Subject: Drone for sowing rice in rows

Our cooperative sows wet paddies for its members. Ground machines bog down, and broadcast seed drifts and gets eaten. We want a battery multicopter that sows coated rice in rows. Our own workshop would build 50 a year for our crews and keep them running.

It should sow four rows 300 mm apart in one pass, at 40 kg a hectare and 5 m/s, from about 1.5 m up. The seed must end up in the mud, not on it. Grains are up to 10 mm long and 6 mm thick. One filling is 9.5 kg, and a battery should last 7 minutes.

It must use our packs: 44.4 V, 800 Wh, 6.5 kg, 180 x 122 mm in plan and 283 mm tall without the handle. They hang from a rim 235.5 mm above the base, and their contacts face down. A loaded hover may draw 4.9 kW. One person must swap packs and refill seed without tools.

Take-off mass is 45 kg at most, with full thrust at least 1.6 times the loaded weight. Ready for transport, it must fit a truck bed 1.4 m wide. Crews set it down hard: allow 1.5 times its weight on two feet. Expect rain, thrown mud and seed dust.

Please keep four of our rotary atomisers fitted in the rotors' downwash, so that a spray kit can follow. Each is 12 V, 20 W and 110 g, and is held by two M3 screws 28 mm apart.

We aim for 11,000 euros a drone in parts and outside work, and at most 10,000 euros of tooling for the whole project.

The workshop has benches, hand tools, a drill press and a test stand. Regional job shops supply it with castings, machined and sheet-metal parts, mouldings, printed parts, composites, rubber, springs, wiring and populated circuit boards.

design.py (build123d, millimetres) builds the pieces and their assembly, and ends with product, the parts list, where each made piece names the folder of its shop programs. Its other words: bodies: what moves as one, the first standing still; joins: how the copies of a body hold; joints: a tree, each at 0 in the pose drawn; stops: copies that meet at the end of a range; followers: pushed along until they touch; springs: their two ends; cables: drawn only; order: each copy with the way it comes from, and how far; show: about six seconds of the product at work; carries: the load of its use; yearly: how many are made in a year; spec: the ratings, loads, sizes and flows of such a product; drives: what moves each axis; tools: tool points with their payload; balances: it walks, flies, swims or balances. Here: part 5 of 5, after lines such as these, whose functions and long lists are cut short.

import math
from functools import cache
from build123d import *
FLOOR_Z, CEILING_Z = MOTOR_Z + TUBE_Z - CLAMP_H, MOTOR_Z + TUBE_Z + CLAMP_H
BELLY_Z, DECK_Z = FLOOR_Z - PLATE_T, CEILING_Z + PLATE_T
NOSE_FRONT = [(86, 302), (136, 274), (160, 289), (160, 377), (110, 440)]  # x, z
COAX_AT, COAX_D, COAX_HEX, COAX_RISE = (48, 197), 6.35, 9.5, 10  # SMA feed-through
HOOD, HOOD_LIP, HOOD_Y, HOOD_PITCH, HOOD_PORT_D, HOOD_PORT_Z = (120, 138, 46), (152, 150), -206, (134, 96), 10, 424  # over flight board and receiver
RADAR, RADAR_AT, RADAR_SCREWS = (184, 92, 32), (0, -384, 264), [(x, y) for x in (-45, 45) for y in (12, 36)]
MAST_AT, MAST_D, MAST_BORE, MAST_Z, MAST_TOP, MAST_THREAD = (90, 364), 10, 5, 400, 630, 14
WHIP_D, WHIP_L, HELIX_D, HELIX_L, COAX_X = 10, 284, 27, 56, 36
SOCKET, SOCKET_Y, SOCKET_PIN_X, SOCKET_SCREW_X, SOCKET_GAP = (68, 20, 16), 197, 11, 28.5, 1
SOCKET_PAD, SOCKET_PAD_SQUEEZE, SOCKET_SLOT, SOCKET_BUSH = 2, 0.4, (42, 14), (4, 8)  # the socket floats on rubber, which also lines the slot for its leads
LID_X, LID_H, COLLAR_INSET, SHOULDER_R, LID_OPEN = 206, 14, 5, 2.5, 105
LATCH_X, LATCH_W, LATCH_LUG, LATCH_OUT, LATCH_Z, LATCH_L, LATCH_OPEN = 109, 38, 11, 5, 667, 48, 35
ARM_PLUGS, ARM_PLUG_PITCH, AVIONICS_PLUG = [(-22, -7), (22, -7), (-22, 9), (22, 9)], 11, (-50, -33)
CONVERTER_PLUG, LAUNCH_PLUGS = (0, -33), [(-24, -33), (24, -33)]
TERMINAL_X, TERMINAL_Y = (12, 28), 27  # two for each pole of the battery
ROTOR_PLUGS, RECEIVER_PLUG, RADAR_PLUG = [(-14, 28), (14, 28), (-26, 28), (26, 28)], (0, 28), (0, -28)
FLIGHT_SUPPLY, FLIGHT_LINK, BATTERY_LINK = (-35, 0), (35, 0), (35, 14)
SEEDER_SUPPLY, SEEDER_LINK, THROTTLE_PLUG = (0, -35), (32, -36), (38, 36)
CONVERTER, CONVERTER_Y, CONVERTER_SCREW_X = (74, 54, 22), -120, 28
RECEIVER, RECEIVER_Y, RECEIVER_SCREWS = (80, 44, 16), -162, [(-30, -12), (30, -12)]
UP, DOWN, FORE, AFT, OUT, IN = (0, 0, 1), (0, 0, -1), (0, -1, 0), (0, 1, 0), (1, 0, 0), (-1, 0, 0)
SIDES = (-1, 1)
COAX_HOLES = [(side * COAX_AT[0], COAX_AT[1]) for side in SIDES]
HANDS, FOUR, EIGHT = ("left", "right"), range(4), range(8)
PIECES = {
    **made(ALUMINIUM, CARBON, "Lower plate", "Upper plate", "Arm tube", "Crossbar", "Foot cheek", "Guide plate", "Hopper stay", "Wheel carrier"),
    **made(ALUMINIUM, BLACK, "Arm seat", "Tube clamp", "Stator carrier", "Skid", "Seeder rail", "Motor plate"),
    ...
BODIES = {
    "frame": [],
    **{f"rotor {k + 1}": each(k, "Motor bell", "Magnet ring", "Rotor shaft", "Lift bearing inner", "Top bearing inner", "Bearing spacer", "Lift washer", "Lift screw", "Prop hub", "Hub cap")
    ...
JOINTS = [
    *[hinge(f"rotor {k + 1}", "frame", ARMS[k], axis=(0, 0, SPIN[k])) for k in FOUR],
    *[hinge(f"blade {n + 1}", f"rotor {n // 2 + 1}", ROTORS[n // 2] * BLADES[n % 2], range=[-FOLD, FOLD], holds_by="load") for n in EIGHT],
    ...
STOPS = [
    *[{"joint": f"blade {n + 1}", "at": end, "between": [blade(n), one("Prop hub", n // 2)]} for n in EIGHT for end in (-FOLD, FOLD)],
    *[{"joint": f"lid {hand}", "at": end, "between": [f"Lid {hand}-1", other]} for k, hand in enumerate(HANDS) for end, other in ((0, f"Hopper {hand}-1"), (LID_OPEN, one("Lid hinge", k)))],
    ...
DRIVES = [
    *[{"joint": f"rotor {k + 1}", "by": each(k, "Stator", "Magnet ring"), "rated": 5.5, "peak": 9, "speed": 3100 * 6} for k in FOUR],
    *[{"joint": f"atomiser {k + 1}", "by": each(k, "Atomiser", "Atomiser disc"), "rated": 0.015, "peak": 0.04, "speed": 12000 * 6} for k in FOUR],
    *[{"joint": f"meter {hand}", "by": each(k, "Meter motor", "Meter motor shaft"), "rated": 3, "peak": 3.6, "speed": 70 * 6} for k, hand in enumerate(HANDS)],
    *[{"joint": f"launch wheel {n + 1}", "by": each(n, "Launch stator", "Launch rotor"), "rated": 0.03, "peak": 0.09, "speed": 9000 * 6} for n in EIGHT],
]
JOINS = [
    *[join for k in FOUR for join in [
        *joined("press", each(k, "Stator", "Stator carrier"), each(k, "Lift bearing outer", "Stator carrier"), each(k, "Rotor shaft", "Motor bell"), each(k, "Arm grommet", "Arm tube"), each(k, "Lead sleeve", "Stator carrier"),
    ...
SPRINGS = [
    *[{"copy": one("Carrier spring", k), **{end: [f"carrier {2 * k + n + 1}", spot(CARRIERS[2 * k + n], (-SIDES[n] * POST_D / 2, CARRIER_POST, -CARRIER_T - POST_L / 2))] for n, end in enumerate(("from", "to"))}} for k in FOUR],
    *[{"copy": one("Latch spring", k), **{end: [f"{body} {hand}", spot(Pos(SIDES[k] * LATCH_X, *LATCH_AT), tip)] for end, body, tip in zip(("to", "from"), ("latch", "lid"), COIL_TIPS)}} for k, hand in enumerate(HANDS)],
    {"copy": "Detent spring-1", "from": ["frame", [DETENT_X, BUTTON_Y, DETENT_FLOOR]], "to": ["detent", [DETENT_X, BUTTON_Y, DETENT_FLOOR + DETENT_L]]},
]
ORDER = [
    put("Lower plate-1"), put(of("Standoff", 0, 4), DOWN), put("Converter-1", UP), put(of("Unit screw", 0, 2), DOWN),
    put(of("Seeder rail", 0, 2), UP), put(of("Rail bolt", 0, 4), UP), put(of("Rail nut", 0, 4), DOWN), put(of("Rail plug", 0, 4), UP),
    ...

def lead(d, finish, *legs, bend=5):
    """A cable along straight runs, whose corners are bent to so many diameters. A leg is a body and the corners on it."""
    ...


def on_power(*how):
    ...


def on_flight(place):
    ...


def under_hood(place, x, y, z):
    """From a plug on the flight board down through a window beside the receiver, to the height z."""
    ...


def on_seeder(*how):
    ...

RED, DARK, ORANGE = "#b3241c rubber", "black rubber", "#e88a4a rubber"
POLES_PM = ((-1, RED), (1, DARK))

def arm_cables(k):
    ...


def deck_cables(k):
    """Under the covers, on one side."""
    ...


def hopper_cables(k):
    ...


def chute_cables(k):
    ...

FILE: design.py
# Supply rails
#   44.4 V, 110 A in hover, 300 A for 10 s at full thrust: battery > socket > power board (two AWG 8 and two 180 A terminals a pole) > four XT90 (30 A in hover, 75 A peak)
#     > rotor controllers (AWG 10 in the arms) > three phases to each stator (96 A peak).
#   44.4 V, 8.4 A peak a side: power board, 10 A fuse, XT30 > launch controller > launcher socket > four launch motors (2.1 A peak each).
#   12 V, 10 A: power board, 5 A fuse, XT30 > converter > seeder board, 7 A fuse > two DRV8825 > meter sockets > meter motors; resettable fuses > hopper sockets > level sensors.
#   12 V, 2 A: the throttled channel of each rotor controller > its atomiser. It is off unless the flight board calls for it.
#   5 V, 1 A: two step-downs on the power board, each with its own fuse and diode, either of which carries the load > flight board; resettable fuse > receiver with both antennas.
#   5 V, 1 A: a third step-down with its own fuse > radar.
#   5 V, 0.5 A: regulator on the seeder board, resettable fuses > stall sensors, seed sensors; transistors > vibrators.
# The flight board reads the pack's voltage from a divider on the power board; its cells, current and charge over the socket's data pins; and each rotor's speed, current and heat from its controller.
# It warns, returns and lands on them, holds the drone inside the set fence, and stops all rotors when one fails. Its heading comes from the compass on it.
# There is no stop button: the radio cuts the rotors, the seeder board stops its drives when the link is silent, and the battery pulls out of its socket.
CABLES = [
    *[lead(6, colour, ("frame", *on_power((pole * x, TERMINAL_Y), 366), *[(pole * (SOCKET_PIN_X + 3.2 * side), SOCKET_Y, z) for z in (366, DECK_Z + SOCKET_PAD)]))
      for pole, colour in POLES_PM for x, side in zip(TERMINAL_X, SIDES)],
    lead(3, DARK, ("frame", *under_hood(BATTERY_LINK, 54, -170, 376), (0, 60, 378), *[(0, SOCKET_Y, z) for z in (378, DECK_Z + SOCKET_PAD)])),
    *[lead(3, colour, ("frame", *on_power(CONVERTER_PLUG, 371, (2.5 * pole, 0)), *[(-20 + 2.5 * pole, CONVERTER_Y + 16, z) for z in (371, FLOOR_Z + CONVERTER[2])])) for pole, colour in POLES_PM],
    *[lead(3, colour, ("frame", *on_seeder(SEEDER_SUPPLY, 424, (2.5 * pole, 0)), *[(2.5 * pole, CONVERTER_Y + 16, z) for z in (424, FLOOR_Z + CONVERTER[2])])) for pole, colour in POLES_PM],
    lead(3, RED, ("frame", *under_hood(FLIGHT_SUPPLY, -48, -170, 376), *on_power(AVIONICS_PLUG, 376)[::-1])),
    lead(3, DARK, ("frame", *under_hood(FLIGHT_LINK, 48, -170, 368), (SEEDER_LINK[0], -101, 368), (SEEDER_LINK[0], -101, 424), *on_seeder(SEEDER_LINK, 424)[::-1])),
    lead(3, DARK, ("frame", *on_flight(RECEIVER_PLUG), *[(0, RECEIVER_Y, z) for z in (HOOD_PORT_Z, DECK_Z + RECEIVER[2])])),
    lead(3, DARK, ("frame", *on_flight(RADAR_PLUG), *[(0, RADAR_AT[1] + RADAR_SCREWS[1][1], z) for z in (HOOD_PORT_Z, NOSE_FRONT[0][1])])),
    lead(2, DARK, ("frame", (-MAST_AT[0], MAST_AT[1], MAST_TOP - 10), (-MAST_AT[0], MAST_AT[1], 390), (-102, 346, 390), (-101, 290, 412), (-101, 200, 412),
                   *[(*COAX_HOLES[0], z) for z in (412, DECK_Z + COAX_RISE)]), bend=3.2),
    lead(3.5, DARK, ("frame", (MAST_AT[0], MAST_AT[1] - 10, MAST_TOP), (MAST_AT[0] + 6, 352, 480), (66, 352, 480), (86, 356, 542), (62, MAST_AT[1], 598), (28, MAST_AT[1], 594), (COAX_X, MAST_AT[1], 490),
                     (COAX_X, MAST_AT[1], 392), (102, 350, 392), (101, 290, 412), (101, 200, 412), *[(*COAX_HOLES[1], z) for z in (412, DECK_Z + COAX_RISE)])),
    *[cable for k in FOUR for cable in arm_cables(k) + chute_cables(k)],
    *[cable for k in (0, 1) for cable in deck_cables(k) + hopper_cables(k)],
]

SOWING = {**{f"rotor {k + 1}": 2160 for k in FOUR}, **{f"meter {hand}": 540 for hand in HANDS}, **{f"launch wheel {n + 1}": 2880 for n in EIGHT}}  # the atomisers rest while it sows

product = {
    "name": "Rice-sowing quadcopter",
    "yearly": 50,
    "pieces": PIECES,
    "bodies": BODIES,
    "joins": JOINS,
    "joints": JOINTS,
    "stops": STOPS,
    "followers": [{"joint": "detent", "between": ["Detent ball-1", "Battery latch-1"], "toward": -1}],
    "springs": SPRINGS,
    "drives": DRIVES,
    # Each hopper stands on its meter and leans on its stay. The seed sown is counted by the meter's turns.
    "tools": [{"on": f"Hopper {hand}-1", "at": [side * 200, 0, 570], "payload_kg": 4.75} for hand, side in zip(HANDS, SIDES)],
    "carries": [{"on": [f"Hopper {hand}-1" for hand in HANDS], "newtons": 93}],
    "balances": True,
    "cables": CABLES,
    "order": ORDER,
    "show": [{"move": {f"latch {hand}": LATCH_OPEN for hand in HANDS}, "seconds": 0.3}, {"move": {f"lid {hand}": LID_OPEN for hand in HANDS}, "seconds": 0.8},
             {"move": {f"lid {hand}": 0 for hand in HANDS}, "seconds": 0.8}, {"move": {f"latch {hand}": 0 for hand in HANDS}, "seconds": 0.3}, {"move": SOWING, "seconds": 4, "steady": True}],
    "spec": {"grams": 28500, "volts": 44.4, "watts": 4900, "loads": [{"on": "Prop hub-1", "newtons": 180, "way": UP}]},
}
